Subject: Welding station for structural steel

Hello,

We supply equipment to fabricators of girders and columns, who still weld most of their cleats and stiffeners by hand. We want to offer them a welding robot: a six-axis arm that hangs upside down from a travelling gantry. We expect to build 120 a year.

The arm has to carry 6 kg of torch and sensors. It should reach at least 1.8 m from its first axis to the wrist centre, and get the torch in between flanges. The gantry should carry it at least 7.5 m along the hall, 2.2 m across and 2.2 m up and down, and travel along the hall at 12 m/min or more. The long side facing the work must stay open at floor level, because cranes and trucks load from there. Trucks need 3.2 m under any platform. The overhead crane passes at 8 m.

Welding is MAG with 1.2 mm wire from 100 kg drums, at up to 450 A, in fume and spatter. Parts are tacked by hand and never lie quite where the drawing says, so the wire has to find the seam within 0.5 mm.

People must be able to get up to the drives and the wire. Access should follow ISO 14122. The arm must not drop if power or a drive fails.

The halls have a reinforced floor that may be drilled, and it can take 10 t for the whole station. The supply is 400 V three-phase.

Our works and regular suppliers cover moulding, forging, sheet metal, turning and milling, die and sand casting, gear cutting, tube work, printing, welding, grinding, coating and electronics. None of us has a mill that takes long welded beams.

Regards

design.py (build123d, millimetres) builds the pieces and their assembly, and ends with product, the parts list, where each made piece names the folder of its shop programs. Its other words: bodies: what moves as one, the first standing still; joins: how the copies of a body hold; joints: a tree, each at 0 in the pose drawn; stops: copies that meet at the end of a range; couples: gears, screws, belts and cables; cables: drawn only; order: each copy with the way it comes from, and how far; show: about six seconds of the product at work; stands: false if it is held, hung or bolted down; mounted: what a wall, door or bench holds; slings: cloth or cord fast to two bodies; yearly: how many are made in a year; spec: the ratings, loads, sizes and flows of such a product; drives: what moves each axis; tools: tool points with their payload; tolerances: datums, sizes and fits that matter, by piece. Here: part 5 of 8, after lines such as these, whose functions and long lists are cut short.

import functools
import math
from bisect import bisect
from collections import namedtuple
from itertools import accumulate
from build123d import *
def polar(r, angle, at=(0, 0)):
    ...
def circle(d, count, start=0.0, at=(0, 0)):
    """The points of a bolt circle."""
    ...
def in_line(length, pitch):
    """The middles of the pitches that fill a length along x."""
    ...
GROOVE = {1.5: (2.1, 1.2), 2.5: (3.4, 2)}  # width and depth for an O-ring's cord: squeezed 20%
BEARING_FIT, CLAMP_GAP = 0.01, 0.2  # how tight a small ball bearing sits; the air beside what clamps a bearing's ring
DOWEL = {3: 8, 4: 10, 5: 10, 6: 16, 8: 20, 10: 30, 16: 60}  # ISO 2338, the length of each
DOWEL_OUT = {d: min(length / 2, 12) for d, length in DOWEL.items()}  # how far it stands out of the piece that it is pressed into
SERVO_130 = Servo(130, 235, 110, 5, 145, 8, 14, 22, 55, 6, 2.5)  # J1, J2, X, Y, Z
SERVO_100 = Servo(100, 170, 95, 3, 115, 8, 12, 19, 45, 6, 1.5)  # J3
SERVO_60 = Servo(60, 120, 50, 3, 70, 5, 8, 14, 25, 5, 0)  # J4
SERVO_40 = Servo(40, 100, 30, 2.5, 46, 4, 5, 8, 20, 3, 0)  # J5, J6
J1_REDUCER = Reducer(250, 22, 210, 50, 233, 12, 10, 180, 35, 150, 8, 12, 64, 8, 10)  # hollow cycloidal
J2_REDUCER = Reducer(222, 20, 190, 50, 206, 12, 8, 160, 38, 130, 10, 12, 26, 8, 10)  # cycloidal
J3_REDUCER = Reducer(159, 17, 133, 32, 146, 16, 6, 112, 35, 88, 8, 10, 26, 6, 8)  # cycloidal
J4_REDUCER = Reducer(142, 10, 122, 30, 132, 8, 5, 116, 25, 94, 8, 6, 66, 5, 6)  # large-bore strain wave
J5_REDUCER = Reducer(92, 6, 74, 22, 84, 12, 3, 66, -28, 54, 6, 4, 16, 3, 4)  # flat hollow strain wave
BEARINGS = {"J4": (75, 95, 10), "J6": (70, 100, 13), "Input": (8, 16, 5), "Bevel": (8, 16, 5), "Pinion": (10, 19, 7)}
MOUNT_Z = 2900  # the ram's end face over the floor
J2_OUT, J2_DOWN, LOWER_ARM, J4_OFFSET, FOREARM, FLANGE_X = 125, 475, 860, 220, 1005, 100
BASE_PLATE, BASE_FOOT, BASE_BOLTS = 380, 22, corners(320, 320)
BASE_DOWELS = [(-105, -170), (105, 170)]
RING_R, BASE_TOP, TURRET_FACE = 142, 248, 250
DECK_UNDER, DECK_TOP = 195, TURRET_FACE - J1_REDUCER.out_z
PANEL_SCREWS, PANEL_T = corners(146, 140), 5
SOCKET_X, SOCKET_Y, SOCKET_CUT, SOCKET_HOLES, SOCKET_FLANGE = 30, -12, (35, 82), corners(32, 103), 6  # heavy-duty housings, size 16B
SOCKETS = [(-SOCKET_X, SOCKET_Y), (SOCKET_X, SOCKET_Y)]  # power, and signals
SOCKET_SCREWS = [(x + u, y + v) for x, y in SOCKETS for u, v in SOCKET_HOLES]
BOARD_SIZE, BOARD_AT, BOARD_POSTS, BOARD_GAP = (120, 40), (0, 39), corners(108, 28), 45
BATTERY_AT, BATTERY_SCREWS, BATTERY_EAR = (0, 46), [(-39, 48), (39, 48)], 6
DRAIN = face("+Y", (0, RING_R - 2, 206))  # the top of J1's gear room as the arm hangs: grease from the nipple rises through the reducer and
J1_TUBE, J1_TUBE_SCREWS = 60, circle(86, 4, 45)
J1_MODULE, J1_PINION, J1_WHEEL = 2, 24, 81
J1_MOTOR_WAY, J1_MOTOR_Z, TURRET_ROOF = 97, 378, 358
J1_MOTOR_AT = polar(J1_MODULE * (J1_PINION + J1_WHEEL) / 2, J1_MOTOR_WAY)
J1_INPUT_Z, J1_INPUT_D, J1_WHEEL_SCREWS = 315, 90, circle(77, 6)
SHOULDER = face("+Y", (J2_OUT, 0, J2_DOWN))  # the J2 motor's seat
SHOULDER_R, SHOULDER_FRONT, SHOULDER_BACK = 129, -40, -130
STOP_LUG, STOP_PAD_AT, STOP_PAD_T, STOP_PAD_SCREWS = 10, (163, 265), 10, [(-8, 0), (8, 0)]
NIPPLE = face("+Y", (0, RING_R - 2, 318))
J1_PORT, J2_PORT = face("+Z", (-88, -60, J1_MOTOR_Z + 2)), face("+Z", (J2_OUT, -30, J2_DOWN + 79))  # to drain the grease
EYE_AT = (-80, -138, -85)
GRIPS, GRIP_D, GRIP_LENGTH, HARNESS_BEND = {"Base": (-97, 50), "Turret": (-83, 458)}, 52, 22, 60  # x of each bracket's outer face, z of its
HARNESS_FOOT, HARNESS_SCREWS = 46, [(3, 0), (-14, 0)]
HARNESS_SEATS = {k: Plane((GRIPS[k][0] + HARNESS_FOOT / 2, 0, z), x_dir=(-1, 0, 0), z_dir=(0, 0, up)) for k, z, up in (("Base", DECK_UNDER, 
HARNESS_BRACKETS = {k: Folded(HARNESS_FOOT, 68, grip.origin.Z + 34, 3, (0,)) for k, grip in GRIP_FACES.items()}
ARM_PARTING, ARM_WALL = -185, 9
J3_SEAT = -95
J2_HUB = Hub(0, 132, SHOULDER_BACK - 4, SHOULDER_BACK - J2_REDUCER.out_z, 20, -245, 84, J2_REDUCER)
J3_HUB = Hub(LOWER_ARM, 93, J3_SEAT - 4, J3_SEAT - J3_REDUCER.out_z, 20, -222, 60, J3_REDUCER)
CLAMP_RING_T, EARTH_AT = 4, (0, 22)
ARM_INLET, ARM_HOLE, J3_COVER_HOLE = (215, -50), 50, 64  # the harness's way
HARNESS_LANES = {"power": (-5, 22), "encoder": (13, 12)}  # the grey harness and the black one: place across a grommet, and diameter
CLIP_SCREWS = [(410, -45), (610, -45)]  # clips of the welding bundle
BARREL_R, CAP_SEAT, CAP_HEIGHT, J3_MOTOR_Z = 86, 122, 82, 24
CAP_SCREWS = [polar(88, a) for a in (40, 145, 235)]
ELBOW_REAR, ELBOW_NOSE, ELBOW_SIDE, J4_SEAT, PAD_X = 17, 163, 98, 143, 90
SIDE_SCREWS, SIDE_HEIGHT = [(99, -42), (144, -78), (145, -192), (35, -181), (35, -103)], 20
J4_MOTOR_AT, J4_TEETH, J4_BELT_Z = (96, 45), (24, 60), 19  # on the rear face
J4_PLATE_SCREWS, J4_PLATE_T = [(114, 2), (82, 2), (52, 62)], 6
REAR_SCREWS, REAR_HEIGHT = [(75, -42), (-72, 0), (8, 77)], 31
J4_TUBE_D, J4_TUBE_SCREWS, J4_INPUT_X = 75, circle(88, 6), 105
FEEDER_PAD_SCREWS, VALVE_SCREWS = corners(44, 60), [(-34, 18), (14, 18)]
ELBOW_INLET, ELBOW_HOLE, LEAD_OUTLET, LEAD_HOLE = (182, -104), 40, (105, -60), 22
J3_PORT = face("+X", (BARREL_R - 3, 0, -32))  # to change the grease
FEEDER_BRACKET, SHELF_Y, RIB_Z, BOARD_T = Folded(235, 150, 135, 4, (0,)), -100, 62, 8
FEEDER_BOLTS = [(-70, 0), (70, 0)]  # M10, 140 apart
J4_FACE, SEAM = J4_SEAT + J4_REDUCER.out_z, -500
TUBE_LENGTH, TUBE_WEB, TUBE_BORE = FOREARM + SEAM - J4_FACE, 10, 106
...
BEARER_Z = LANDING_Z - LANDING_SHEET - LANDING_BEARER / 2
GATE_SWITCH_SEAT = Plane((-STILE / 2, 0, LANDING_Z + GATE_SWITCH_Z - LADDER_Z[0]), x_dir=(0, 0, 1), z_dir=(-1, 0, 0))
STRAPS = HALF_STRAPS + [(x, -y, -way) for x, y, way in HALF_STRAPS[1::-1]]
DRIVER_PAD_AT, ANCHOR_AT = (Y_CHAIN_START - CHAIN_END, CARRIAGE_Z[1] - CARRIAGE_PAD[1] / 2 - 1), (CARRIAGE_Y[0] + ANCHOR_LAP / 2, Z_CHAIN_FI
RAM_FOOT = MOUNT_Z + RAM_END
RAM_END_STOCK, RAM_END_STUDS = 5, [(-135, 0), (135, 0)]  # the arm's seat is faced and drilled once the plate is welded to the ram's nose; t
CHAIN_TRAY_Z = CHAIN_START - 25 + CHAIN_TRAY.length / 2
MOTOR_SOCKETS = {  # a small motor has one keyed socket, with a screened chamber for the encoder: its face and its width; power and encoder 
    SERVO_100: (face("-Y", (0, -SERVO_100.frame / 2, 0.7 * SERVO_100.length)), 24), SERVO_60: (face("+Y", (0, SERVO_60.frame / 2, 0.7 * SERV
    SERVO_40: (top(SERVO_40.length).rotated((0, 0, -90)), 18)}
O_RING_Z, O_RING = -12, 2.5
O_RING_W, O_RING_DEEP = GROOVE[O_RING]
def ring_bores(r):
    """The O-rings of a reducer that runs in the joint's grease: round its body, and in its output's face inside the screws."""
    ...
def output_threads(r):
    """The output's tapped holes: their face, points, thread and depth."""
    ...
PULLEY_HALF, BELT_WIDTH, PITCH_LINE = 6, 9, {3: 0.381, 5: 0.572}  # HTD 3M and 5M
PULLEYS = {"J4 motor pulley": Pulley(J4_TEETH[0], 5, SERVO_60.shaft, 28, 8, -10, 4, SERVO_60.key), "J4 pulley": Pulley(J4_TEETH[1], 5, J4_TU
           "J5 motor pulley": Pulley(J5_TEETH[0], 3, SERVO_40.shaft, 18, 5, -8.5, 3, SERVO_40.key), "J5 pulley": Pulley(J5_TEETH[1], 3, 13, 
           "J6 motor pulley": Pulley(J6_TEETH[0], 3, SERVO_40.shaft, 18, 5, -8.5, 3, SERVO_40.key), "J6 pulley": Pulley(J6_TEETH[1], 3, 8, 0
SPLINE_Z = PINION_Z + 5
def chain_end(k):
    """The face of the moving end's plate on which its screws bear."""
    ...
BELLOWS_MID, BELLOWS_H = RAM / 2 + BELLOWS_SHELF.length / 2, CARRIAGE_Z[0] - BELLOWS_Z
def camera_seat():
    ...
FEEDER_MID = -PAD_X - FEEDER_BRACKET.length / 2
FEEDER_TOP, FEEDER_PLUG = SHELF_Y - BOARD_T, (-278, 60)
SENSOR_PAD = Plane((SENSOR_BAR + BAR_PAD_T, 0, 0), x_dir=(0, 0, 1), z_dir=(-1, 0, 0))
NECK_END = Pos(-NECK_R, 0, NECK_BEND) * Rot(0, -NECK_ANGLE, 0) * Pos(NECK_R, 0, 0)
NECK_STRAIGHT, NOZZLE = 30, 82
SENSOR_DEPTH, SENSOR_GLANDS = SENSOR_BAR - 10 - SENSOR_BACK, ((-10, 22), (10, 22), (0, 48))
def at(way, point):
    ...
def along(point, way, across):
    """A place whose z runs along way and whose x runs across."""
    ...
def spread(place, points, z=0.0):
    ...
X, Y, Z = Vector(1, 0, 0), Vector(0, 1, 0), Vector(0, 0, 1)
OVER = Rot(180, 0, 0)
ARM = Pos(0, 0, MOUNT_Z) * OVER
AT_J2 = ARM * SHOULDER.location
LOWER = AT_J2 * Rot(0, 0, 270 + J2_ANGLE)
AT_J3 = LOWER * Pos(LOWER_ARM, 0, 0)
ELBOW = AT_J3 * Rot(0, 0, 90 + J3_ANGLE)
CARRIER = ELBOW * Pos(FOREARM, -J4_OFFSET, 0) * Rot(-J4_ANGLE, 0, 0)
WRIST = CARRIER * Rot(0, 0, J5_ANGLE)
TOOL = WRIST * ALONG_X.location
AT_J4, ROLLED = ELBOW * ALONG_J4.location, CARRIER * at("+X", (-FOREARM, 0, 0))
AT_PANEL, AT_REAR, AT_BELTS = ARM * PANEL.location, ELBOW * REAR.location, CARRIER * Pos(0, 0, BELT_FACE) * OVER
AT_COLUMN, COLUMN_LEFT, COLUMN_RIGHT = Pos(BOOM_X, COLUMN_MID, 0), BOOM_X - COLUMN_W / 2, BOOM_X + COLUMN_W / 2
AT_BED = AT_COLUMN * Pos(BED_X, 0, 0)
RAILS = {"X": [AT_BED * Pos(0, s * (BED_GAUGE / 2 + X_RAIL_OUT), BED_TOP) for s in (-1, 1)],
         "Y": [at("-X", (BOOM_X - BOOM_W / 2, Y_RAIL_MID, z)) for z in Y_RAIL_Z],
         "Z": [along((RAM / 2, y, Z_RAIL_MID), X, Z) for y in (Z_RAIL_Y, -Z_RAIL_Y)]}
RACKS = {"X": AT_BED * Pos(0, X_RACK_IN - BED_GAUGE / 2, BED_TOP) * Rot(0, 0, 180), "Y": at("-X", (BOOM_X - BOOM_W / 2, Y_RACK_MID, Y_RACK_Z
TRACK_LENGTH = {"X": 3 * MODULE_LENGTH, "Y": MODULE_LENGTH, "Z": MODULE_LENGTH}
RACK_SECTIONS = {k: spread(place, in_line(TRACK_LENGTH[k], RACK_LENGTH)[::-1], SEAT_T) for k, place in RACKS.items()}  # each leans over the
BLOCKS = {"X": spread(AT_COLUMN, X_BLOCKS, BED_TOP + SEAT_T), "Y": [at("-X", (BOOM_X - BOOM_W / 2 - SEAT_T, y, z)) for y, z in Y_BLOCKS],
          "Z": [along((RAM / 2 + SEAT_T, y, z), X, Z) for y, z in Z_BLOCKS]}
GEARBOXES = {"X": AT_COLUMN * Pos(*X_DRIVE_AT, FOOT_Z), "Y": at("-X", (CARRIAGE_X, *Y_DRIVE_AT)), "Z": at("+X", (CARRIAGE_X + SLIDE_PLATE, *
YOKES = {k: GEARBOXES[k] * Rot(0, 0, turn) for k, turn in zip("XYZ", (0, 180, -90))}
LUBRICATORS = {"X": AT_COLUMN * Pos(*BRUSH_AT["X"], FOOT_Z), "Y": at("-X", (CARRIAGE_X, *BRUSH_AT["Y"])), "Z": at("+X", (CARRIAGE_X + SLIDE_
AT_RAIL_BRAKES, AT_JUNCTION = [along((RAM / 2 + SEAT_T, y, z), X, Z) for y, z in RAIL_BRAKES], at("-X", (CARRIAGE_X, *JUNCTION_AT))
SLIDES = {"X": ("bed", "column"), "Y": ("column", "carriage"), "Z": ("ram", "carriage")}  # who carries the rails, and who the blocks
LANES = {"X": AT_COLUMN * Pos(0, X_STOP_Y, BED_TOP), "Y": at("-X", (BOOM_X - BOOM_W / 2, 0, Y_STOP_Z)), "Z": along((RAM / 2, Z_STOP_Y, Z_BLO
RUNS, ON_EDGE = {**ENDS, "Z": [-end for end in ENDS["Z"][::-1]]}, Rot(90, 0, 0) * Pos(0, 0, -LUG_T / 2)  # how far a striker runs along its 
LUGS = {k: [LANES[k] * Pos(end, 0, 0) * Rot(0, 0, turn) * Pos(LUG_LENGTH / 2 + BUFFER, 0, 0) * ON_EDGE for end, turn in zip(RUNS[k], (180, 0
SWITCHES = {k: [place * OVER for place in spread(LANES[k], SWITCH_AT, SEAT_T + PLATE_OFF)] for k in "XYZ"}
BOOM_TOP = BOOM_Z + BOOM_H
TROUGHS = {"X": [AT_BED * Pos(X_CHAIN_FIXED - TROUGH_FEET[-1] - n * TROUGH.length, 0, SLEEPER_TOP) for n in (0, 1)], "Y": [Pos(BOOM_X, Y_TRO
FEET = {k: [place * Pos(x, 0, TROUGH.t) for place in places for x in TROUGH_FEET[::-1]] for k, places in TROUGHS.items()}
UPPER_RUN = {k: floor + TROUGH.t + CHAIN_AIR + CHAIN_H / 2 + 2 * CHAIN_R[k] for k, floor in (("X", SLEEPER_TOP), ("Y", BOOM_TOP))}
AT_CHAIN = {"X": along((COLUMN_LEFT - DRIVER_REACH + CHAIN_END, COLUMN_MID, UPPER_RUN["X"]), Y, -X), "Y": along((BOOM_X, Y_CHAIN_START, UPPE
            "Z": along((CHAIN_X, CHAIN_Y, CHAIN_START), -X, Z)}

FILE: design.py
FIXED_ENDS = {"X": FEET["X"][0], "Y": FEET["Y"][0], "Z": along((CHAIN_X, ANCHOR_Y, Z_CHAIN_FIXED), Y, Z)}
DRIVER_DROP = (CHAIN_H + CHAIN_DRIVER[1]) / 2
DRIVERS = {"X": along((COLUMN_LEFT, COLUMN_MID, UPPER_RUN["X"] - DRIVER_DROP), -X, -Y), "Y": at("+X", (CARRIAGE_X + SLIDE_PLATE + PAD_T, Y_CHAIN_START - CHAIN_END, UPPER_RUN["Y"] - DRIVER_DROP))}
CHAIN_BODIES, CHAIN_NAMES = {**SLIDES, "Z": ("carriage", "ram")}, {"X": "X energy chain", "Y": "Y energy chain", "Z": "Energy chain"}  # who has the fixed end, and who the moving one
PADS = {"Apron": along((CARRIAGE_X, *APRON_PAD_AT), -X, -Y), "Driver": along((CARRIAGE_X + SLIDE_PLATE, *DRIVER_PAD_AT), X, -Y)}

# the cable ways between the chains; x runs the cables' way, from the controller to the arm
CABLE_TRAYS = {"Riser": along((BOOM_X, COLUMN_Y[1], RISER_MID), Y, Z), "Boom": along((BOOM_X, BOOM_TRAY_MID, BOOM_TOP), Z, -Y)}

CLEATS = [*(place * Pos(x, 0, CABLE_TRAY.t) for k, place in CABLE_TRAYS.items() for x in TRAY_STATIONS[-TRAY_CLEATS[k]:]), along((BOOM_X, BOOM_Y[1] + BOOM_CAP_T, CAP_CLEAT_Z), Y, Z)]
AT_CABLE_SHELF = along((SHELF_X, 0, CARRIAGE_Z[1]), Z, -Y)
CARRIAGE_CLEATS = [AT_CABLE_SHELF * Pos(x, 0, CABLE_SHELF_T) for x in SHELF_CLEATS]

# the guards over the X rails, with x along the bed, y up and z inward
RAIL_GUARDS = [AT_BED * Rot(0, 0, turn) * at("-Y", ((n - 1.5) * RAIL_GUARD.length, (BED_GAUGE + BED_BEAM) / 2 + GUARD_BLOCK[2] + RAIL_GUARD.t, 0)) for turn in (0, 180) for n in range(4)]
GUARD_BLOCKS = [place * along((x, GUARD_BLOCK_Z, RAIL_GUARD.t + GUARD_BLOCK[2]), -Z, Y) for place in RAIL_GUARDS for x in GUARD_BLOCK_X]
HAND_COVERS = [at(way, (x, COLUMN_MID, z)) for way, x in (("-X", COLUMN_LEFT), ("+X", COLUMN_RIGHT)) for z in HAND_HOLES]
AT_CAGE = Pos(LADDER_X + STILE / 2, sum(LADDER_Y) / 2, 0)
AT_STRAPS = [AT_CAGE * along((*polar(HOOP_BAR[1] / 2, way, (x, y)), HOOPS[0]), (*polar(1, way), 0), Z) for x, y, way in STRAPS]


def railings(start, end, *sizes, z=DECK_FLOOR):
    """A row of railings in the middle between two points; the drop is on its right."""
    way, spans = (Vector(*end) - Vector(*start)).normalized(), [RAILING_SPANS[size] + RAILING_GAP for size in sizes]
    middle = along((Vector(*start, z) + Vector(*end, z)) / 2, Z, way)
    return [(size, middle * Pos(far - (span + sum(spans)) / 2, 0, 0)) for size, span, far in zip(sizes, spans, accumulate(spans))]


(NARROW_FOOT, WIDE_FOOT), (NARROW_HEAD, WIDE_HEAD), (LONG, SHORT) = *([nose + off for nose in NOSES.values()] for off in (STAIR_FOOT, STAIR_HEAD)), RAILING_SPANS.values()
ROWS = {"left": railings((LEFT, NARROW_FOOT), (LEFT, FRONT - 40), "Short", "Long", "Long"), "narrow front": railings((LEFT, FRONT), (SLOT_SIDE, FRONT), "Short"),
        "slot": railings((SLOT_SIDE, NARROW_FOOT), (SLOT_SIDE, FRONT - 40), "Short", "Long", "Long"),  # its toe boards are inside, the guard panels outside
        "boom": railings((BOOM_SIDE, WIDE_FOOT + 6), (BOOM_SIDE, FRONT), "Long", "Long"), "right": railings((RIGHT, FRONT), (RIGHT, WIDE_FOOT), "Long", "Long"),
        "wide front": railings((BOOM_X + BOOM_W / 2 + 30, FRONT), (RIGHT, FRONT), "Short", "Short")}
LANDING_ROWS = {name: railings(*row, z=LANDING_Z) for name, row in {
    "bridge": ((SLOT_SIDE, NARROW_HEAD), (SLOT_SIDE + LONG, NARROW_HEAD), "Long"), "end": ((LEFT, NARROW_HEAD + LONG), (LEFT, NARROW_HEAD), "Long"),
    "back": ((STILE_FACE, LADDER_Y[1]), (LEFT - 65, LADDER_Y[1]), "Short", "Short", "Short", "Short"), "inner": ((BOOM_SIDE, WIDE_HEAD + SHORT), (BOOM_SIDE, WIDE_HEAD), "Short"),
    "outer": ((RIGHT, WIDE_HEAD), (RIGHT, WIDE_HEAD + 2 * SHORT + RAILING_GAP), "Short", "Short"), "cage": ((LADDER_X + 45, BEARERS[1] + 10), (RIGHT, BEARERS[1] + 10), "Short")}.items()}
RAILINGS = [(name, size, place) for name, row in (ROWS | LANDING_ROWS).items() for size, place in row]
TIES = [(y, z) for y in LADDER_Y for z in LADDER_TIES if y == LADDER_Y[1] or z < CREASE_Z]

# the emergency stops: on a post of each deck and on two posts beside the work; the last post carries the teach pendant
AT_STOP_POSTS = [AT_BED * Pos(SLEEPERS[n] + x, y, SLEEPER_TOP) for n, (x, y) in STOP_POSTS.items()]
STOP_PLATES = [*(ROWS[row][n][1] * along(((POST - LONG) / 2, 0, STATION_Z), X, Z) for row, n in (("left", 1), ("boom", 0))), *(place * Pos(0, 0, STOP_POST_H) for place in AT_STOP_POSTS)]
*STATIONS, AT_PENDANT = (place * Pos(0, 0, STOP_PLATE_T) for place in STOP_PLATES)
AT_GATE, AT_GATE_SWITCH = Pos(LADDER_X, LADDER_Y[1] - STILE / 2, LANDING_Z) * Rot(0, 0, -90), Pos(LADDER_X, LADDER_Y[0], LADDER_Z[0]) * GATE_SWITCH_SEAT.location
JIB_Y = (ROWS["left"][0][1] * Pos(RAILING_SPANS["Short"] / 2, 0, 0)).position.Y  # on a post of the first railing
AT_BALANCER = Pos(BALANCER_X, JIB_Y, JIB_Z - POST / 2) * Rot(0, 0, BALANCER_TURN)

MOTORS = {**{k: (SERVO_130, SLIDES[k][1], GEARBOXES[k] * Pos(0, 0, GEARBOX_LENGTH) * Rot(0, 0, 45)) for k in "XYZ"},
          "J1": (SERVO_130, "turret", ARM * Pos(*J1_MOTOR_AT, J1_MOTOR_Z)), "J2": (SERVO_130, "turret", AT_J2), "J3": (SERVO_100, "elbow", ELBOW * Pos(0, 0, J3_MOTOR_Z)),
          "J4": (SERVO_60, "elbow", AT_REAR * Pos(*J4_MOTOR_AT) * OVER), **{k: (SERVO_40, "forearm", CARRIER * Pos(*p, BELT_FACE - MOTOR_LIFT[k])) for k, p in WRIST_MOTORS.items()}}
AT_MOTOR_PLUG = {k: place * MOTOR_SOCKETS[s][0].location for k, (s, _, place) in MOTORS.items() if s in MOTOR_SOCKETS}
J1_MESH = Rot(0, 0, J1_MOTOR_WAY + 180 + 180 / J1_PINION)
REDUCERS = {"J1": (J1_REDUCER, "turret", ARM * Pos(0, 0, TURRET_FACE) * OVER, "ram", ARM * Pos(0, 0, TURRET_FACE) * OVER),
            "J2": (J2_REDUCER, "turret", AT_J2 * Pos(0, 0, SHOULDER_BACK) * OVER, "lower arm", LOWER * Pos(0, 0, SHOULDER_BACK) * OVER),
            "J3": (J3_REDUCER, "elbow", ELBOW * Pos(0, 0, J3_SEAT) * OVER, "lower arm", AT_J3 * Pos(0, 0, J3_SEAT) * OVER),
            "J4": (J4_REDUCER, "elbow", AT_J4 * Pos(0, 0, J4_SEAT), "forearm", ROLLED * Pos(0, 0, J4_SEAT)),
            "J5": (J5_REDUCER, "forearm", AT_BELTS, "wrist", WRIST * Pos(0, 0, BELT_FACE) * OVER)}
AT_WHEEL, AT_TUBE = ARM * Pos(0, 0, J1_INPUT_Z) * Rot(0, 0, J1_MOTOR_WAY), ROLLED * Pos(0, 0, J4_FACE)
AT_COUNTER, AT_OUTLET = WRIST * along((0, 0, COUNTER_Z), X, Z), CARRIER * OUTLET.location
AT_BEVEL, AT_RING_GEAR = WRIST * Pos(0, 0, COUNTER_Z), TOOL * Rot(0, 0, J6_MESH)
AT_PULLEY = {"J4 motor pulley": AT_REAR * Pos(*J4_MOTOR_AT, J4_BELT_Z), "J4 pulley": AT_REAR * Pos(0, 0, J4_BELT_Z),
             "J5 motor pulley": CARRIER * Pos(*WRIST_MOTORS["J5"], J5_BELT_Z) * OVER, "J5 pulley": CARRIER * Pos(0, 0, J5_BELT_Z) * OVER,
             "J6 motor pulley": CARRIER * Pos(*WRIST_MOTORS["J6"], J6_BELT_Z) * OVER, "J6 pulley": WRIST * Pos(0, 0, J6_BELT_Z) * Rot(0, 0, 180) * OVER}
PULLEY_BODY = {name: name[:2] + (" rotor" if "motor" in name else " input") for name in PULLEYS}
BELTS = {"J4": (J4_TEETH, 5, math.hypot(*J4_MOTOR_AT)), **{k: (teeth, 3, math.hypot(*WRIST_MOTORS[k])) for k, teeth in (("J5", J5_TEETH), ("J6", J6_TEETH))}}
toward = lambda point: Rot(0, 0, math.degrees(math.atan2(point[1], point[0])))
AT_SHELF = ELBOW * at("+Y", (FEEDER_MID, SHELF_Y, 0))
AT_BAR, AT_VALVE = TOOL * SENSOR_PAD.offset(BAR_PAD_T).location, ELBOW * at("+X", (PAD_X, 0, 0))
AT_CAMERA = Pos(CAMERA_X + CAMERA_SIZE[0] / 2, CAMERA_Y, CAMERA_ARM_Z)
AT_CAMERA_FOOT = at("-Y", (CAMERA_POST[0], -RAM / 2, CAMERA_FOOT_Z))
AT_WELDER = [Pos(WELDER_X, y, TRAY_Z + TRAY.t) for y in TRAY_Y]
AT_STOP_PADS = [ARM * at(way, (STOP_PAD_AT[0], s * STOP_LUG, STOP_PAD_AT[1])) for way, s in (("+Y", 1), ("-Y", -1))]
AT_HUB_COVER = [LOWER * at("-Z", (hub.x, 0, hub.back)) for hub in (J2_HUB, J3_HUB)]
AT_CLIPS = [LOWER * at("-Z", (x, y, -237)) for x, y in CLIP_SCREWS]
INSIDE_PANEL, AT_SOCKETS = AT_PANEL * Rot(0, 180, 0), spread(AT_PANEL, SOCKETS, PANEL_T)
AT_BOARD = INSIDE_PANEL * Pos(*BOARD_AT)
AT_WEBS, AT_PINION = [LOWER * web_plane(hub).location for hub in (J2_HUB, J3_HUB)], MOTORS["J1"][2] * J1_MESH * Pos(0, 0, -SERVO_130.reach)
AT_SUPPLY, AT_WORK_CLAMP = AT_BED * Pos(*SUPPLY_AT), AT_BED * Pos(*WORK_CLAMP_AT, SLEEPER_TOP) * Rot(0, 0, 180)
AT_BED_EARTH, AT_COLUMN_EARTH = AT_BED * Pos(-90, 790, SLEEPER_TOP), at("-X", (COLUMN_LEFT, 2260, TRAY_Z + 560))
PLUGS = {"Base": ("ram", [ARM * DRAIN.location]), "Turret": ("turret", [ARM * J1_PORT.location, ARM * J2_PORT.location]), "Lower arm": ("lower arm", AT_WEBS), "Elbow": ("elbow", [ELBOW * J3_PORT.location])}
GROMMETS = {  # name: body, place, (hole, wall, rim, lip, and the cables that it grips)
    "Ram inlet grommet": ("ram", at("-Y", (0, -RAM / 2, RAM_HOLE_Z)), (RAM_HOLE, RAM_WALL, 3, 3)), "Ram outlet grommet": ("ram", at("-X", (-RAM / 2, 0, RAM_OUTLET_Z)), (RAM_OUTLET, RAM_WALL, 3, 4)),
    "Lower arm grommet": ("lower arm", LOWER * Pos(*ARM_INLET, -146), (ARM_HOLE, ARM_WALL + 1, 3, 2, *HARNESS_LANES.values())), "J3 cover grommet": ("lower arm", AT_HUB_COVER[1] * Pos(0, 0, 3), (J3_COVER_HOLE, 3, 3, 4)),
    "Elbow grommet": ("elbow", ELBOW * at("-Z", (*ELBOW_INLET, -38)), (ELBOW_HOLE, 10, 1.5, 0.8, *HARNESS_LANES.values())), "Lead grommet": ("elbow", AT_REAR * Pos(*LEAD_OUTLET), (LEAD_HOLE, 15.5, 2, 2))}
O_RINGS = {"J1 tube O-ring": ("ram", ARM * Pos(0, 0, DECK_UNDER + O_RING_DEEP / 2), (J1_TUBE, O_RING))}  # name: body, place, (bore, cord)
for k in ("J1", "J2", "J3"):
    (reducer, body, place, driven, output_place), (servo, _, seat) = REDUCERS[k], MOTORS[k]
    O_RINGS[f"{k} case O-ring"] = body, place * Pos(0, 0, O_RING_Z), (ring_bores(reducer)[0], O_RING)
    O_RINGS[f"{k} output O-ring"] = driven, output_place * Pos(0, 0, reducer.out_z - O_RING_DEEP / 2), (ring_bores(reducer)[1], O_RING)
    O_RINGS[f"{k} motor O-ring"] = body, seat * Pos(0, 0, -GROOVE[servo.cord][1] / 2), (servo.pilot, servo.cord)

PLACES = {  # body: piece: a place for each copy
    "bed": {"Sleeper": [AT_BED * Pos(x, 0, WEDGE_H) for x in SLEEPERS],
            "Levelling wedge": [AT_BED * Pos(x + u, v, 0) * Rot(0, 0, 180 * (v < 0)) for x in SLEEPERS for u, v in ANCHORS],
            **{name: [AT_BED * at("+X", ((k - 1.5) * MODULE_LENGTH, s * BED_GAUGE / 2, SLEEPER_TOP + BED_BEAM / 2)) for k in range(3)] for name, s in (("Rack beam", -1), ("Bed beam", 1))},
            "Guard block": GUARD_BLOCKS, "Rail guard": [place * Pos(0, RAIL_GUARD_TOP - RAIL_GUARD.width / 2, 0) for place in RAIL_GUARDS],
            "Anchor": [place for x in SLEEPERS for place in spread(AT_BED * Pos(x, 0, 0), ANCHORS)],
            "Supply box": [AT_SUPPLY], "Work clamp": [AT_WORK_CLAMP], "Bed earth stud": [AT_BED_EARTH],
            "Stop post": AT_STOP_POSTS, "Floor stop plate": STOP_PLATES[2:], "Floor stop station": STATIONS[2:], "Pendant holder": [AT_PENDANT], "Teach pendant": [AT_PENDANT * Pos(0, 0, STATION_WALL)]},
    "column": {"Saddle": [AT_COLUMN * Pos(0, 0, SADDLE_Z)], "Foot chock": [AT_COLUMN * Pos(0, 0, FOOT_Z)], "Column foot": [AT_COLUMN * Pos(0, 0, FOOT_Z + CHOCK_T)],
               "Foot dowel": spread(AT_COLUMN, FOOT_DOWELS, COLUMN_FOOT_TOP - DOWEL[16]), "Head dowel": spread(Pos(BOOM_X, HEAD_MID, BOOM_Z - DOWEL[16]), HEAD_DOWELS),
               "Column face": [at("-Y", (BOOM_X, COLUMN_Y[0] + COLUMN_WALL, COLUMN_FOOT_TOP))], "Column back": [at("-Y", (BOOM_X, COLUMN_Y[1], COLUMN_FOOT_TOP))],
               "Column side": [at("+X", (x, COLUMN_Y[0], COLUMN_FOOT_TOP)) for x in (COLUMN_LEFT, COLUMN_RIGHT - COLUMN_WALL)],
               "Head side": [at("+X", (x, COLUMN_Y[0], CREASE_Z)) for x in (COLUMN_LEFT, COLUMN_RIGHT - COLUMN_WALL)],
               "Head front": [at("-Y", (BOOM_X, COLUMN_Y[0], CREASE_Z)) * Rot(math.degrees(HEAD_LEAN), 0, 0) * Pos(0, 0, -COLUMN_WALL)],
               "Head back": [at("-Y", (BOOM_X, COLUMN_Y[1], CREASE_Z))],
               "Head rib": [along((BOOM_X + s * COLUMN_W / 2, y + s * COLUMN_WALL / 2, HEAD_Z), -s * Y, s * X) for s in (-1, 1) for y in HEAD_RIBS],
               "Head flange": [Pos(BOOM_X, HEAD_MID, HEAD_Z)], "Head chock": [Pos(BOOM_X, HEAD_MID, HEAD_Z + FLANGE_T)], "Boom flange": [Pos(BOOM_X, HEAD_MID, BOOM_Z - FLANGE_T)],
               "Head nut": spread(Pos(BOOM_X, HEAD_MID, HEAD_Z - 21), HEAD_BOLTS), "Nut washer": spread(Pos(BOOM_X, HEAD_MID, HEAD_Z - 3), HEAD_BOLTS),
               "Head washer": spread(Pos(BOOM_X, HEAD_MID, BOOM_Z), HEAD_BOLTS), "Foot washer": spread(AT_COLUMN, FOOT_BOLTS, COLUMN_FOOT_TOP), "Column earth stud": [AT_COLUMN_EARTH],
               "Boom": [at("+Y", (BOOM_X, BOOM_Y[0], BOOM_Z + BOOM_H / 2))],
               "Boom cap": [at(way, (BOOM_X, y, BOOM_Z + BOOM_H / 2)) for way, y in zip(("-Y", "+Y"), BOOM_Y)],
               "Deck beam": [at("+Y", (x + s * DECK_BEAM[0] / 2, DECK_Y[0] + DECK_BEAM[0], DECK_Z + DECK_BEAM[1] / 2)) for x, s in ((DECK_X[0], 1), (SLOT_X[0], -1), (SLOT_X[1], 1), (DECK_X[1], -1))],
               "Deck end": [at("+X", (DECK_X[0], y + s * DECK_BEAM[0] / 2, DECK_Z + DECK_BEAM[1] / 2)) for y, s in zip(DECK_Y, (1, -1))],
               "Short deck rib": [at("+X", (DECK_X[0] + DECK_BEAM[0], y, DECK_TOP_Z - DECK_RIB / 2)) for y in DECK_RIBS],
               "Long deck rib": [at("+X", (SLOT_X[1] + DECK_BEAM[0], y, DECK_TOP_Z - DECK_RIB / 2)) for y in DECK_RIBS],
               **{f"{side} {half} sheet": [Pos(0, 0, DECK_TOP_Z)] for side in STAIRS for half in ("deck", "front")},
               "Deck hanger": spread(Pos(0, 0, DECK_TOP_Z), HANGERS), "Deck stud": spread(Pos(0, 0, DECK_TOP_Z) * OVER, flipped(DECK_STUDS)),
               "Landing foot": [Pos(BOOM_X + x, y, BOOM_TOP) for y in BEARERS for x in LANDING_FEET], **{name: [Pos(0, 0, LANDING_Z - LANDING_SHEET)] for name in ("Landing", "Stair landing")},
               "Landing bearer": [at("+X", (LEFT - POST / 2, y, BEARER_Z)) for y in BEARERS[:2]], "Rear landing bearer": [at("+X", (LEFT - POST / 2, BEARERS[2], BEARER_Z))],
               "Short landing joist": [at("+Y", (x, BEARERS[0] + LANDING_BEARER / 2, BEARER_Z)) for x in (LEFT + POST / 2, BOOM_SIDE + POST / 2, RIGHT - POST / 2)],
               "Long landing joist": [at("+Y", (x, BEARERS[1] + LANDING_BEARER / 2, BEARER_Z)) for x in (LEFT + POST / 2, STILE_FACE - LANDING_BEARER / 2)],
               "Stair joist": [at("+Y", (x, NOSES["Wide"] + LANDING_BEARER, BEARER_Z)) for x in (BOOM_SIDE + POST / 2, RIGHT - POST / 2)],
               "Stair header": [at("+X", (BOOM_SIDE - POST / 2, NOSES["Wide"] + LANDING_BEARER / 2, BEARER_Z))], "Safety gate": [AT_GATE], "Gate switch": [AT_GATE_SWITCH],
               "Stringer": [at("+X", (x - STRINGER_T / 2, nose + STAIR_FOOT + POST / 2, DECK_FLOOR)) for x, nose in STAIR_SIDES],
               **{f"{name} tread": [Pos(sum(sides) / 2, NOSES[name] - n * STEP + TREAD_W / 2, LANDING_Z - n * STEP) * OVER for n in range(1, STEPS)] for name, sides in STAIRS.items()},
               "Stair rail": [Pos(x, nose + STAIR_FOOT, DECK_FLOOR) for x, nose in STAIR_SIDES],
               "Stair knee rail": [along((x, nose + STAIR_FOOT + POST / 2, DECK_FLOOR + 700), Y + Z, Z - Y) for x, nose in STAIR_SIDES],
               "Guard panel": [at("+X", (SLOT_SIDE + POST / 2, y, GUARD_Z)) for y in GUARD_PANELS],
               "Railing tie": [place * at("-Y", (side * LONG / 2, -POST / 2, RAILING_TIE_Z - DECK_FLOOR)) for _, place in ROWS["boom"] for side in (-1, 1)],
               "Deck stop plate": STOP_PLATES[:2], "Deck stop station": STATIONS[:2], **{f"{k} tray": [place] for k, place in CABLE_TRAYS.items()}, "Cable cleat": CLEATS,
               "Conduit jib": [at("-X", (LEFT - POST / 2, JIB_Y, JIB_Z))], "Balancer": [AT_BALANCER], "Hand hole cover": HAND_COVERS,
               "Ladder stile": [Pos(LADDER_X, y, LADDER_Z[0]) for y in LADDER_Y],
               "Ladder rung": [at("+Y", (LADDER_X, LADDER_Y[0] + STILE / 2, z)) for z in range(LADDER_Z[0] + (LANDING_Z - LADDER_Z[0]) % RUNG_PITCH, LANDING_Z + 1, RUNG_PITCH)],
               "Ladder tie": [at("+X", (COLUMN_RIGHT, y, z)) for y, z in TIES],
               "Top ladder tie": [at("+X", (BOOM_X + BOOM_W / 2, y, TOP_TIE_Z)) for y in LADDER_Y],
               "Cage hoop": [AT_CAGE * Pos(0, 0, z) for z in HOOPS], "Cage strap": AT_STRAPS,
               "Welder tray": [Pos(TRAY_X, y, TRAY_Z) for y in TRAY_Y],
               "Tray tie": [at("+X", (TRAY_X + TRAY.length / 2, y, TRAY_Z + 30)) for y in TRAY_TIES],
               "Tray bearer": [at("-X", (COLUMN_LEFT, y, TRAY_Z - BEARER[1] / 2)) for y in TRAY_TIES],
               "Tray brace": [along((COLUMN_LEFT - BRACE_REACH, y, TRAY_Z - BEARER[1]), X - Z, -X - Z) * Rot(0, 0, 180) for y in TRAY_BRACES],
               **{name: AT_WELDER[:1] for name in ("Water cooler", "Power source", "Welder ends")}, "Controller": AT_WELDER[1:],
               "Wire drum": [Pos(*DRUM_AT, DECK_FLOOR)], "Drum stud": spread(Pos(*DRUM_AT, DECK_FLOOR), circle(DRUM_D + 26, 4, 45)),
               "Slot cover": [Pos(sum(SLOT_X) / 2, SLOT_COVER_Y, DECK_TOP_Z)]},
    "carriage": {"Carriage plate": [at("+X", (CARRIAGE_X, 0, CARRIAGE_Z[0]))], "Apron": [Pos(0, 0, APRON_Z)], "Rail brake": AT_RAIL_BRAKES, "Junction box": [AT_JUNCTION],
                 **{f"{k} pad": [place] for k, place in PADS.items()}, "Cable shelf": [AT_CABLE_SHELF], "Carriage cleat": CARRIAGE_CLEATS,
                 "Anchor arm": [at("+Y", (CARRIAGE_X - ANCHOR_TUBE[0] / 2, ANCHOR_Y, Z_CHAIN_FIXED))], "Chain anchor": [at("-X", (CARRIAGE_X, ANCHOR_Y - ANCHOR_TUBE[0] / 2, Z_CHAIN_FIXED))]},

    "ram": {"Ram": [Pos(0, 0, RAM_FOOT + RAM_NOSE)], "Ram nose": [Pos(0, 0, RAM_FOOT)], "Ram end plate": [Pos(0, 0, MOUNT_Z - RAM_END_STOCK)], "Chain tray": [along((CHAIN_X, -RAM / 2, CHAIN_TRAY_Z + n * CHAIN_TRAY.length), -Y, Z) for n in (0, 1)],
            "Bellows shelf": [Pos(BELLOWS_MID, 0, BELLOWS_Z - BELLOWS_SHELF.t)], "Bellows": [Pos(BELLOWS_MID, 0, BELLOWS_Z)],
            "Camera foot": [AT_CAMERA_FOOT], "Camera stub": [AT_CAMERA_FOOT * Pos(0, 0, 10)], "Camera post": [Pos(*CAMERA_POST, CAMERA_ARM_Z - CAMERA_TUBE / 2)],
            "Camera cap": [Pos(*CAMERA_POST, CAMERA_ARM_Z - CAMERA_TUBE / 2 - 3)],
            "Camera arm": [at("+X", (CAMERA_POST[0] + CAMERA_TUBE / 2, CAMERA_POST[1], CAMERA_ARM_Z))], "Camera plate": [AT_CAMERA * camera_seat().location], "Camera": [AT_CAMERA],
            "Base": [ARM], "Base dowel": spread(ARM, BASE_DOWELS, -20), "J1 tube": [ARM * Pos(0, 0, DECK_UNDER)],
            "Connector panel": [AT_PANEL], "Socket": AT_SOCKETS[:1], "Socket plug": AT_SOCKETS[:1], "Signal socket": AT_SOCKETS[1:], "Signal plug": AT_SOCKETS[1:],
            "Standoff": spread(AT_BOARD, BOARD_POSTS), "Backup board": [AT_BOARD * Pos(0, 0, BOARD_GAP)], "Battery": [INSIDE_PANEL * Pos(*BATTERY_AT)]},
    "turret": {"Turret": [ARM], "J1 tube seal": [ARM * Pos(0, 0, TURRET_ROOF + 8) * OVER], "Stop pad": AT_STOP_PADS,
               "Eye bolt": [ARM * at("+Z", SHOULDER.from_local_coords(EYE_AT))], "Grease nipple": [ARM * NIPPLE.location]},
    "J1 input": {"J1 reducer input": [AT_WHEEL * Pos(0, 0, TURRET_FACE - J1_INPUT_Z) * OVER], "J1 wheel": [AT_WHEEL]},
    "J1 rotor": {"J1 pinion": [AT_PINION]},
    "J2 rotor": {"J2 reducer input": [REDUCERS["J2"][2]]}, "J3 rotor": {"J3 reducer input": [REDUCERS["J3"][2]]},
    "lower arm": {"Lower arm": [LOWER], "J2 cover": AT_HUB_COVER[:1], "J3 cover": AT_HUB_COVER[1:], "Cable clip": AT_CLIPS, "J2 clamp ring": AT_WEBS[:1], "J3 clamp ring": AT_WEBS[1:]},
    "elbow": {"Elbow housing": [ELBOW], "Elbow cap": [ELBOW * Pos(0, 0, CAP_SEAT)], "Side cover": [ELBOW * Pos(0, 0, ELBOW_SIDE)], "Rear cover": [AT_REAR], "J4 motor plate": [AT_REAR],
              "J4 belt": [AT_PULLEY["J4 pulley"] * toward(J4_MOTOR_AT)], "J4 bearing outer ring": [AT_J4 * Pos(0, 0, ELBOW_REAR)], "Gas valve": [AT_VALVE],
              "Feeder bracket": [AT_SHELF], "Feeder rib": [ELBOW * Pos(-PAD_X - FEEDER_BRACKET.t, SHELF_Y + FEEDER_BRACKET.t, s * RIB_Z - FEEDER_BRACKET.t / 2) for s in (-1, 1)],
              "Feeder board": [AT_SHELF * Pos(0, 0, -BOARD_T)], "Feeder sleeve": spread(AT_SHELF, FEEDER_BOLTS, FEEDER_BRACKET.t), "Feeder washer": spread(AT_SHELF, FEEDER_BOLTS, FEEDER_BRACKET.t + 3),
              "Wire feeder": [ELBOW], "Feeder plug": [ELBOW * at("+X", (-125, *FEEDER_PLUG))]},
    "J4 input": {"J4 reducer input": [REDUCERS["J4"][2]], "J4 drive tube": [AT_J4 * Pos(0, 0, J4_INPUT_X) * OVER], "J4 bearing inner ring": [AT_J4 * Pos(0, 0, ELBOW_REAR)], "J4 spacer": [AT_REAR]},
    "forearm": {"Forearm tube": [AT_TUBE], "Cable sleeve": [AT_TUBE * Pos(0, 0, TUBE_WEB)], "Wrist carrier": [CARRIER], "Cable liner": [AT_OUTLET], "Cable boot": [AT_OUTLET],
                "Belt cover": [CARRIER * Pos(0, 0, BELT_FACE)], "Wear plate": [CARRIER * Pos(0, 0, WRIST_ROOM)],
                "Wrist motor plate": [MOTORS[k][2] * Pos(0, 0, -PLATE_T) for k in WRIST_MOTORS], "J6 motor spacer": [MOTORS["J6"][2] * Pos(0, PLATE_FOOT, 0)],
                "Seam dowel": [AT_TUBE * Pos(*SEAM_DOWEL, TUBE_LENGTH - DOWEL_OUT[4])],
                "J5 belt": [CARRIER * Pos(0, 0, J5_BELT_Z) * toward(WRIST_MOTORS["J5"])], "J6 belt": [CARRIER * Pos(0, 0, J6_BELT_Z) * toward(WRIST_MOTORS["J6"])]},
    "J5 input": {"J5 reducer input": [AT_BELTS], "Input bearing outer ring": [WRIST * Pos(0, 0, J5_BELT_Z - PULLEY_HALF)]},
    "J6 input": {"Bevel pinion": [AT_BEVEL * Rot(0, 0, 180)], "Input bearing inner ring": [WRIST * Pos(0, 0, J5_BELT_Z - PULLEY_HALF)], "Bevel bearing inner ring": [WRIST * Pos(0, 0, BEVEL_BEARING_Z)],
                 "J6 pulley key": [AT_PULLEY["J6 pulley"]]},
    "wrist": {"Wrist body": [WRIST], "Wrist lid": [WRIST * Pos(0, 0, CHEEK_FACE)], "Bevel bearing outer ring": [WRIST * Pos(0, 0, BEVEL_BEARING_Z)], "Bore plug": [AT_COUNTER * Pos(0, 0, -51)],
              "Pinion bearing outer ring": [AT_COUNTER * Pos(0, 0, x) for x in COUNTER_BEARINGS], "J6 bearing outer ring": [TOOL * Pos(0, 0, J6_BEARING_X)],
              "Pinion outer spacer": [AT_COUNTER * Pos(0, 0, COUNTER_BEARINGS[0] + BEARINGS["Pinion"][2])], "J6 seal": [TOOL * Pos(0, 0, WRIST_REAR)], "Bearing retainer": [TOOL * Pos(0, 0, WRIST_FRONT + CLAMP_GAP)]},
    "J6 pinion": {"J6 pinion shaft": [AT_COUNTER * Pos(0, 0, 4)], "Pinion bearing inner ring": [AT_COUNTER * Pos(0, 0, x) for x in COUNTER_BEARINGS],
                  "Pinion spacer": [AT_COUNTER * Pos(0, 0, COUNTER_BEARINGS[0] + BEARINGS["Pinion"][2])], "Bevel shim": [AT_COUNTER * Pos(0, 0, COUNTER_BEARINGS[0] - BEVEL_SHIM)],
                  "Bevel gear": [AT_COUNTER * Rot(0, 180, 0)], "Bevel key": [AT_COUNTER * Pos(0, 0, 4 + BEVEL_KEY_Z) * Rot(0, 0, 180)]},
    "tool": {"J6 ring gear": [AT_RING_GEAR * Pos(0, 0, WRIST_REAR)], "J6 bearing inner ring": [TOOL * Pos(0, 0, J6_BEARING_X)], "Tool flange": [TOOL * Pos(0, 0, FLANGE_X - 25)],
             "Tool pin": [TOOL * Pos(*TOOL_PIN, FLANGE_X - 6)], "Insulator": [TOOL * Pos(0, 0, FLANGE_X)], "Torch sleeve": spread(TOOL, TOOL_SCREWS, FLANGE_X + INSULATOR_T + 7),
             **{name: [TOOL] for name in ("Torch mount", "Shock sensor", "Torch body", "Torch nut", "Torch neck")}, "Gas nozzle": [TOOL * NECK_END * Pos(0, 0, NECK_STRAIGHT)],
             "Flange dowel": [TOOL * Pos(*FLANGE_DOWEL, WRIST_REAR + 32 - DOWEL_OUT[4])], "Bar pad": [AT_BAR * Pos(0, 0, -BAR_PAD_T)], "Bar sleeve": spread(AT_BAR, SENSOR_BAR_SCREWS, 10),
             "Torch dowel": [TOOL * Pos(*TORCH_DOWEL, COLLAR_Z[1] - DOWEL_OUT[4])], "Sensor bar": [AT_BAR], "Seam sensor": [AT_BAR * Pos(0, 0, 10)], "Spatter shield": [AT_BAR * Pos(0, 0, 10 + SENSOR_DEPTH)]},
}


def stand(body, piece, places):
    PLACES.setdefault(body, {})[piece] = places


for k, (beam, rider) in SLIDES.items():
    for piece, seats, z in (("resin bed", [*RAILS[k], RACKS[k]], 0), ("seat bar", RAILS[k], RESIN_T), ("rack seat bar", [RACKS[k]], RESIN_T)):
        stand(beam, f"{k} {piece}", [p for seat in seats for p in spread(seat, in_line(TRACK_LENGTH[k], MODULE_LENGTH), z)])
    stand(beam, f"{k} rail", [p for seat in RAILS[k] for p in spread(seat, in_line(TRACK_LENGTH[k], RAIL_LENGTH[k]), SEAT_T)])
    stand(beam, f"{k} rack", RACK_SECTIONS[k])
    stand(beam, f"{k} rack dowel", [p * Pos(0, 0, -DOWEL[RACK_DOWEL] / 2) for p in RACK_SECTIONS[k]])
    stand(beam, f"{k} stop lug", LUGS[k])
    stand(beam, f"{k} buffer", [p * BUFFER_SEAT.location for p in LUGS[k]])
    stand(rider, f"{k} striker", [LANES[k] * Pos(0, 0, SEAT_T + PLATE_OFF - STRIKER_H / 2) * ON_EDGE])
    stand(rider, f"{k} striker dowel", [LANES[k] * Pos(0, 0, SEAT_T + PLATE_OFF + DOWEL[10] / 2) * OVER])
    stand(rider, f"{k} block", BLOCKS[k])
    stand(rider, f"{k} gearbox case", [GEARBOXES[k]])
    stand(f"{k} pinion", f"{k} gearbox output", [GEARBOXES[k]])
    stand(f"{k} pinion", f"{k} rack pinion", [GEARBOXES[k]])
    stand(f"{k} pinion", f"{k} pinion washer", [GEARBOXES[k] * Pos(0, 0, SPLINE_Z) * OVER])
    stand(f"{k} rotor", f"{k} gearbox input", [GEARBOXES[k] * Rot(0, 0, 45)])
    stand(rider, f"{k} drive yoke", [YOKES[k]])
    stand(rider, f"{k} yoke dowel", spread(YOKES[k], YOKE_DOWELS, -DOWEL[10] / 2))
    stand(rider, f"{k} jack nut", [YOKES[k] * JACK_SEAT.location])
    stand(rider, f"{k} lubricator", [LUBRICATORS[k]])
    stand(rider, f"{k} overtravel switch", SWITCHES[k])
for k, (fixed, moving) in CHAIN_BODIES.items():
    stand(moving, CHAIN_NAMES[k], [AT_CHAIN[k]])
    stand(fixed, f"{k} chain bracket", [FIXED_ENDS[k] * Rot(0, 0, turn) for turn in (0, 180)])
    if k in TROUGHS:
        stand(fixed, f"{k} chain trough", TROUGHS[k])
        stand(moving, f"{k} chain driver", [DRIVERS[k]])
for size, span in RAILING_SPANS.items():
    row = [place for _, name, place in RAILINGS if name == size]
    stand("column", f"{size} railing", row)
    stand("column", f"{size} knee rail", [place * at("+X", ((POST - span) / 2, 0, KNEE_Z)) for place in row])
    stand("column", f"{size} toe board", [place * at("-Y", (0, -POST / 2, TOE_GAP + TOE_BOARD[0] / 2)) for place in row])
for k, (servo, body, place) in MOTORS.items():
    for part in ("stator", "brake", "encoder"):
        stand(body, f"{k} motor {part}", [place])
    stand(f"{k} rotor", f"{k} motor rotor", [place * J1_MESH if k == "J1" else place])
for k, (reducer, body, place, driven, output_place) in REDUCERS.items():
    stand(body, f"{k} reducer case", [place])
    stand(driven, f"{k} reducer output", [output_place])
    for name, link, seat, (point, d) in (("case", body, place * OVER, case_dowel(reducer)), ("output", driven, output_place * output_threads(reducer)[0].location, output_dowel(reducer))):
        stand(link, f"{k} {name} dowel", [seat * Pos(*point, DOWEL_OUT[d] - DOWEL[d]) * Rot(0, 0, math.degrees(math.atan2(point[1], point[0])))])
for k, place in AT_MOTOR_PLUG.items():
    stand(MOTORS[k][1], f"{k} motor plug", [place])
for k, body, way in (("Base", "ram", 1), ("Turret", "turret", -1)):
    (x, z), t = GRIPS[k], HARNESS_BRACKETS[k].t
    stand(body, f"{k} harness bracket", [ARM * HARNESS_SEATS[k].location])
    stand(body, f"{k} harness grip", [ARM * along((x + t / 2, 0, z), way * X, -way * Z) * Pos(0, 0, t / 2)])
for name, (body, place, _) in {**O_RINGS, **GROMMETS}.items():
    stand(body, name, [place])
for name, (body, places) in PLUGS.items():
    stand(body, f"{name} plug ring", places)
    stand(body, f"{name} plug", [place * Pos(0, 0, 1.5) for place in places])
for name, place in AT_PULLEY.items():
    stand(PULLEY_BODY[name], name, [place])


def driven_in(places, points, grip):
    return [p for place in places for p in spread(place, points, grip)]


SCREWS = {  # name: thread, length, body, places of the heads
    **{f"{k} rail screw": (8, 50, SLIDES[k][0], driven_in([*RAILS[k], RACKS[k]], in_line(TRACK_LENGTH[k], RAIL_PITCH), SEAT_T + 17)) for k in "XYZ"},
    **{f"{k} pinion screw": (10, 20, f"{k} pinion", [GEARBOXES[k] * Pos(0, 0, SPLINE_Z - 4) * OVER]) for k in "XYZ"},
    **{f"{k} block screw": (10, 55, SLIDES[k][1], driven_in(BLOCKS[k], BLOCK_SCREWS, PLATE_OFF + SLIDE_PLATE)) for k in "XYZ"},
    **{f"{k} gearbox screw": (10, 40, SLIDES[k][1], spread(GEARBOXES[k], GEARBOX_SCREWS, 15)) for k in "XYZ"},
    **{f"{k} yoke screw": (10, 40, SLIDES[k][1], spread(YOKES[k], YOKE_SCREWS, YOKE_T)) for k in "XYZ"},
    **{f"{k} jack screw": (10, JACK_SCREW, SLIDES[k][1], [YOKES[k] * JACK_SEAT.offset(GEARBOX / 2 + JACK_SCREW - YOKE_Y[1]).location]) for k in "XYZ"},
    **{f"{k} switch screw": (3, 12, SLIDES[k][1], driven_in(SWITCHES[k], SWITCH_HOLES, SWITCH_T - SWITCH_SINK)) for k in "XYZ"},
    **{f"{k} striker screw": (10, 55, SLIDES[k][1], spread(LANES[k], STRIKER_SCREWS, SEAT_T + PLATE_OFF + SLIDE_PLATE)) for k in "XYZ"},
    **{f"{k} pad screw": (10, 40, "carriage", spread(place, PAD_SCREWS, PAD_T)) for k, place in PADS.items()},
    **{f"{k} tray screw": (6, 12, "column", spread(place, TRAY_HOLES[:-2 * TRAY_CLEATS[k]], CABLE_TRAY.t)) for k, place in CABLE_TRAYS.items()},
    **{f"{k} chain screw": (6, 16, moving, spread(AT_CHAIN[k] * chain_end(k).location, CHAIN_SCREWS)) for k, (_, moving) in CHAIN_BODIES.items()},
    **{f"{k} bracket screw": (6, 16, fixed, spread(FIXED_ENDS[k], BRACKET_SCREWS, BRACKET_T)) for k, (fixed, _) in CHAIN_BODIES.items()},
    **{f"{k} trough screw": (6, 12, SLIDES[k][0], driven_in(feet[1:], BRACKET_SCREWS, 0)) for k, feet in FEET.items()},
    **{f"{k} motor screw": (s.screw, {130: 25, 100: 25, 60: 14, 40: 10}[s.frame], body, spread(place, motor_screws(s), s.flange)) for k, (s, body, place) in MOTORS.items()},
    **{f"{k} case screw": (r.screw, length, body, spread(place, case_screws(r), r.flange)) for (k, (r, body, place, _, _)), length in zip(REDUCERS.items(), (40, 35, 30, 20, 12))},
    **{f"{k} output screw": (r.out_screw, length, body, spread(place, output_screws(r), r.out_z + grip))
       for (k, (r, _, _, body, place)), length, grip in zip(REDUCERS.items(), (40, 40, 40, 20), (DECK_TOP - DECK_UNDER, J2_HUB.web + CLAMP_RING_T, J3_HUB.web + CLAMP_RING_T, TUBE_WEB))},
    "J5 output screw": (4, 30, "wrist", spread(WRIST, CHEEK_SCREWS, CHEEK_SEAT)),
    "Foot screw": (20, 70, "column", spread(AT_COLUMN, FOOT_BOLTS, COLUMN_FOOT_TOP + 3)),
    "Head screw": (20, 100, "column", spread(Pos(BOOM_X, HEAD_MID, 0), HEAD_BOLTS, BOOM_Z + 3)),
    "Foot levelling screw": (16, LEVELLING_SCREW, "column", spread(AT_COLUMN, FOOT_LEVELLERS, FOOT_Z + LEVELLING_SCREW)),
    "Head levelling screw": (16, LEVELLING_SCREW, "column", spread(Pos(BOOM_X, HEAD_MID, 0), HEAD_LEVELLERS, HEAD_Z + FLANGE_T + LEVELLING_SCREW)),

    "Cable cleat screw": (6, 80, "column", driven_in(CLEATS, CLEAT_SCREWS, CLEAT_H)),
    "Carriage cleat screw": (6, 80, "carriage", driven_in(CARRIAGE_CLEATS, SHELF_CLEAT_SCREWS, CLEAT_H)),
    "Shelf screw": (6, 16, "carriage", spread(AT_CABLE_SHELF, SHELF_HOLES, CABLE_SHELF_T)),
    "Anchor arm screw": (8, 50, "carriage", spread(at("+X", (CARRIAGE_X + SLIDE_PLATE, *ANCHOR_AT)), ANCHOR_SCREWS)),
    "Deck station screw": (4, 10, "column", driven_in(STATIONS[:2], STATION_SCREWS, STATION_WALL)),
    "Floor station screw": (4, 10, "bed", driven_in([*STATIONS[2:], AT_PENDANT], STATION_SCREWS, STATION_WALL)),
    "Gate switch screw": (4, 10, "column", spread(AT_GATE_SWITCH, GATE_SWITCH_SCREWS, GATE_SWITCH_EAR)),
    "Welder screw": (8, 16, "column", driven_in([p * OVER for p in AT_WELDER], WELDER_FEET, TRAY.t)),
    "Rail guard screw": (8, 16, "bed", driven_in(GUARD_BLOCKS, GUARD_BLOCK_SCREWS, GUARD_BLOCK[2] + RAIL_GUARD.t)),
    "Hand hole screw": (6, 12, "column", driven_in(HAND_COVERS, HAND_COVER_SCREWS, 3)),
    "Balancer screw": (8, 55, "column", [AT_BALANCER * Pos(0, 0, POST)]),
    "Rail brake screw": (10, 55, "carriage", driven_in(AT_RAIL_BRAKES, BLOCK_SCREWS, PLATE_OFF + SLIDE_PLATE)),
    "Junction box screw": (6, 12, "carriage", spread(AT_JUNCTION, JUNCTION_SCREWS, 4)),
    "Camera foot screw": (10, 20, "ram", spread(AT_CAMERA_FOOT, CAMERA_FOOT_SCREWS, 10)),
    "Camera screw": (5, 16, "ram", spread(AT_CAMERA * camera_seat().location, CAMERA_SCREWS, 8)),
    "Base screw": (16, 45, "ram", spread(ARM, BASE_BOLTS, BASE_FOOT)),
    "J1 tube screw": (5, 14, "ram", spread(ARM * Pos(0, 0, DECK_UNDER) * OVER, J1_TUBE_SCREWS, 6)),
    **{f"{k} harness screw": (6, 12, body, spread(ARM * HARNESS_SEATS[k].location, HARNESS_SCREWS, HARNESS_BRACKETS[k].t)) for k, body in (("Base", "ram"), ("Turret", "turret"))},
    "Panel screw": (5, 12, "ram", spread(AT_PANEL, PANEL_SCREWS, PANEL_T)),
    "Socket screw": (4, 10, "ram", spread(AT_PANEL, SOCKET_SCREWS, PANEL_T + SOCKET_FLANGE)),
    "Battery screw": (4, 10, "ram", spread(INSIDE_PANEL, BATTERY_SCREWS, BATTERY_EAR)),
    "Board screw": (3, 8, "ram", spread(AT_BOARD, BOARD_POSTS, BOARD_GAP + 1.6)),
    "J1 wheel screw": (6, 40, "J1 input", spread(AT_WHEEL, J1_WHEEL_SCREWS, 29)),
    "Stop pad screw": (4, 12, "turret", driven_in(AT_STOP_PADS, STOP_PAD_SCREWS, STOP_PAD_T / 2)),
    "J2 input screw": (6, 20, "J2 rotor", [AT_J2 * OVER * Pos(0, 0, SERVO_130.reach + 10)]),
    "J3 input screw": (6, 20, "J3 rotor", [MOTORS["J3"][2] * OVER * Pos(0, 0, SERVO_100.reach + 10)]),
    "Hub cover screw": (5, 10, "lower arm", [p for place, hub in zip(AT_HUB_COVER, (J2_HUB, J3_HUB)) for p in spread(place, cover_screws(hub), 3)]),
    "Earth screw": (5, 8, "lower arm", spread(AT_WEBS[1], [EARTH_AT])),
    "Clip screw": (6, 12, "lower arm", driven_in(AT_CLIPS, [(0, 0)], 3)),
    "Cap screw": (5, 20, "elbow", spread(ELBOW, CAP_SCREWS, CAP_SEAT + 12)),
    "Side cover screw": (4, 25, "elbow", spread(ELBOW, SIDE_SCREWS, ELBOW_SIDE + SIDE_HEIGHT - 4)),
    "Rear cover screw": (5, 16, "elbow", spread(AT_REAR, REAR_SCREWS, 6)),
    "J4 plate screw": (5, 16, "elbow", spread(AT_REAR, J4_PLATE_SCREWS, J4_PLATE_T)),
    "Bracket screw": (6, 12, "elbow", spread(ELBOW * at("-X", (-PAD_X, 0, 0)), FEEDER_PAD_SCREWS, FEEDER_BRACKET.t)),
    "Feeder screw": (10, 30, "elbow", spread(AT_SHELF, FEEDER_BOLTS, FEEDER_BRACKET.t + 5)),
    "Valve screw": (4, 20, "elbow", spread(AT_VALVE, VALVE_SCREWS, 12)),
    "Drive tube screw": (4, 12, "J4 input", spread(AT_J4 * Pos(0, 0, J4_INPUT_X) * OVER, J4_TUBE_SCREWS, 6)),
    "Sleeve screw": (3, 12, "forearm", spread(AT_TUBE, SLEEVE_SCREWS, TUBE_WEB + 4)),
    **{name: (4, length, "forearm", spread(MOTORS[k][2] * OVER, flipped(WRIST_PLATE_SCREWS), PLATE_T)) for k, name, length in (("J5", "Wrist plate screw", 12), ("J6", "J6 spacer screw", 25))},
    "Belt cover screw": (4, 30, "forearm", spread(AT_BELTS, flipped(BELT_COVER_SCREWS), 22)),
    "J5 pulley screw": (3, 16, "J5 input", spread(AT_PULLEY["J5 pulley"], J5_PULLEY_SCREWS, PULLEY_HALF - 4)),
    "Retainer screw": (3, 16, "wrist", spread(TOOL, RETAINER_SCREWS, WRIST_FRONT + CLAMP_GAP + 10)),
    "Flange screw": (4, 25, "tool", spread(TOOL, FLANGE_SCREWS, FLANGE_X - 9)),
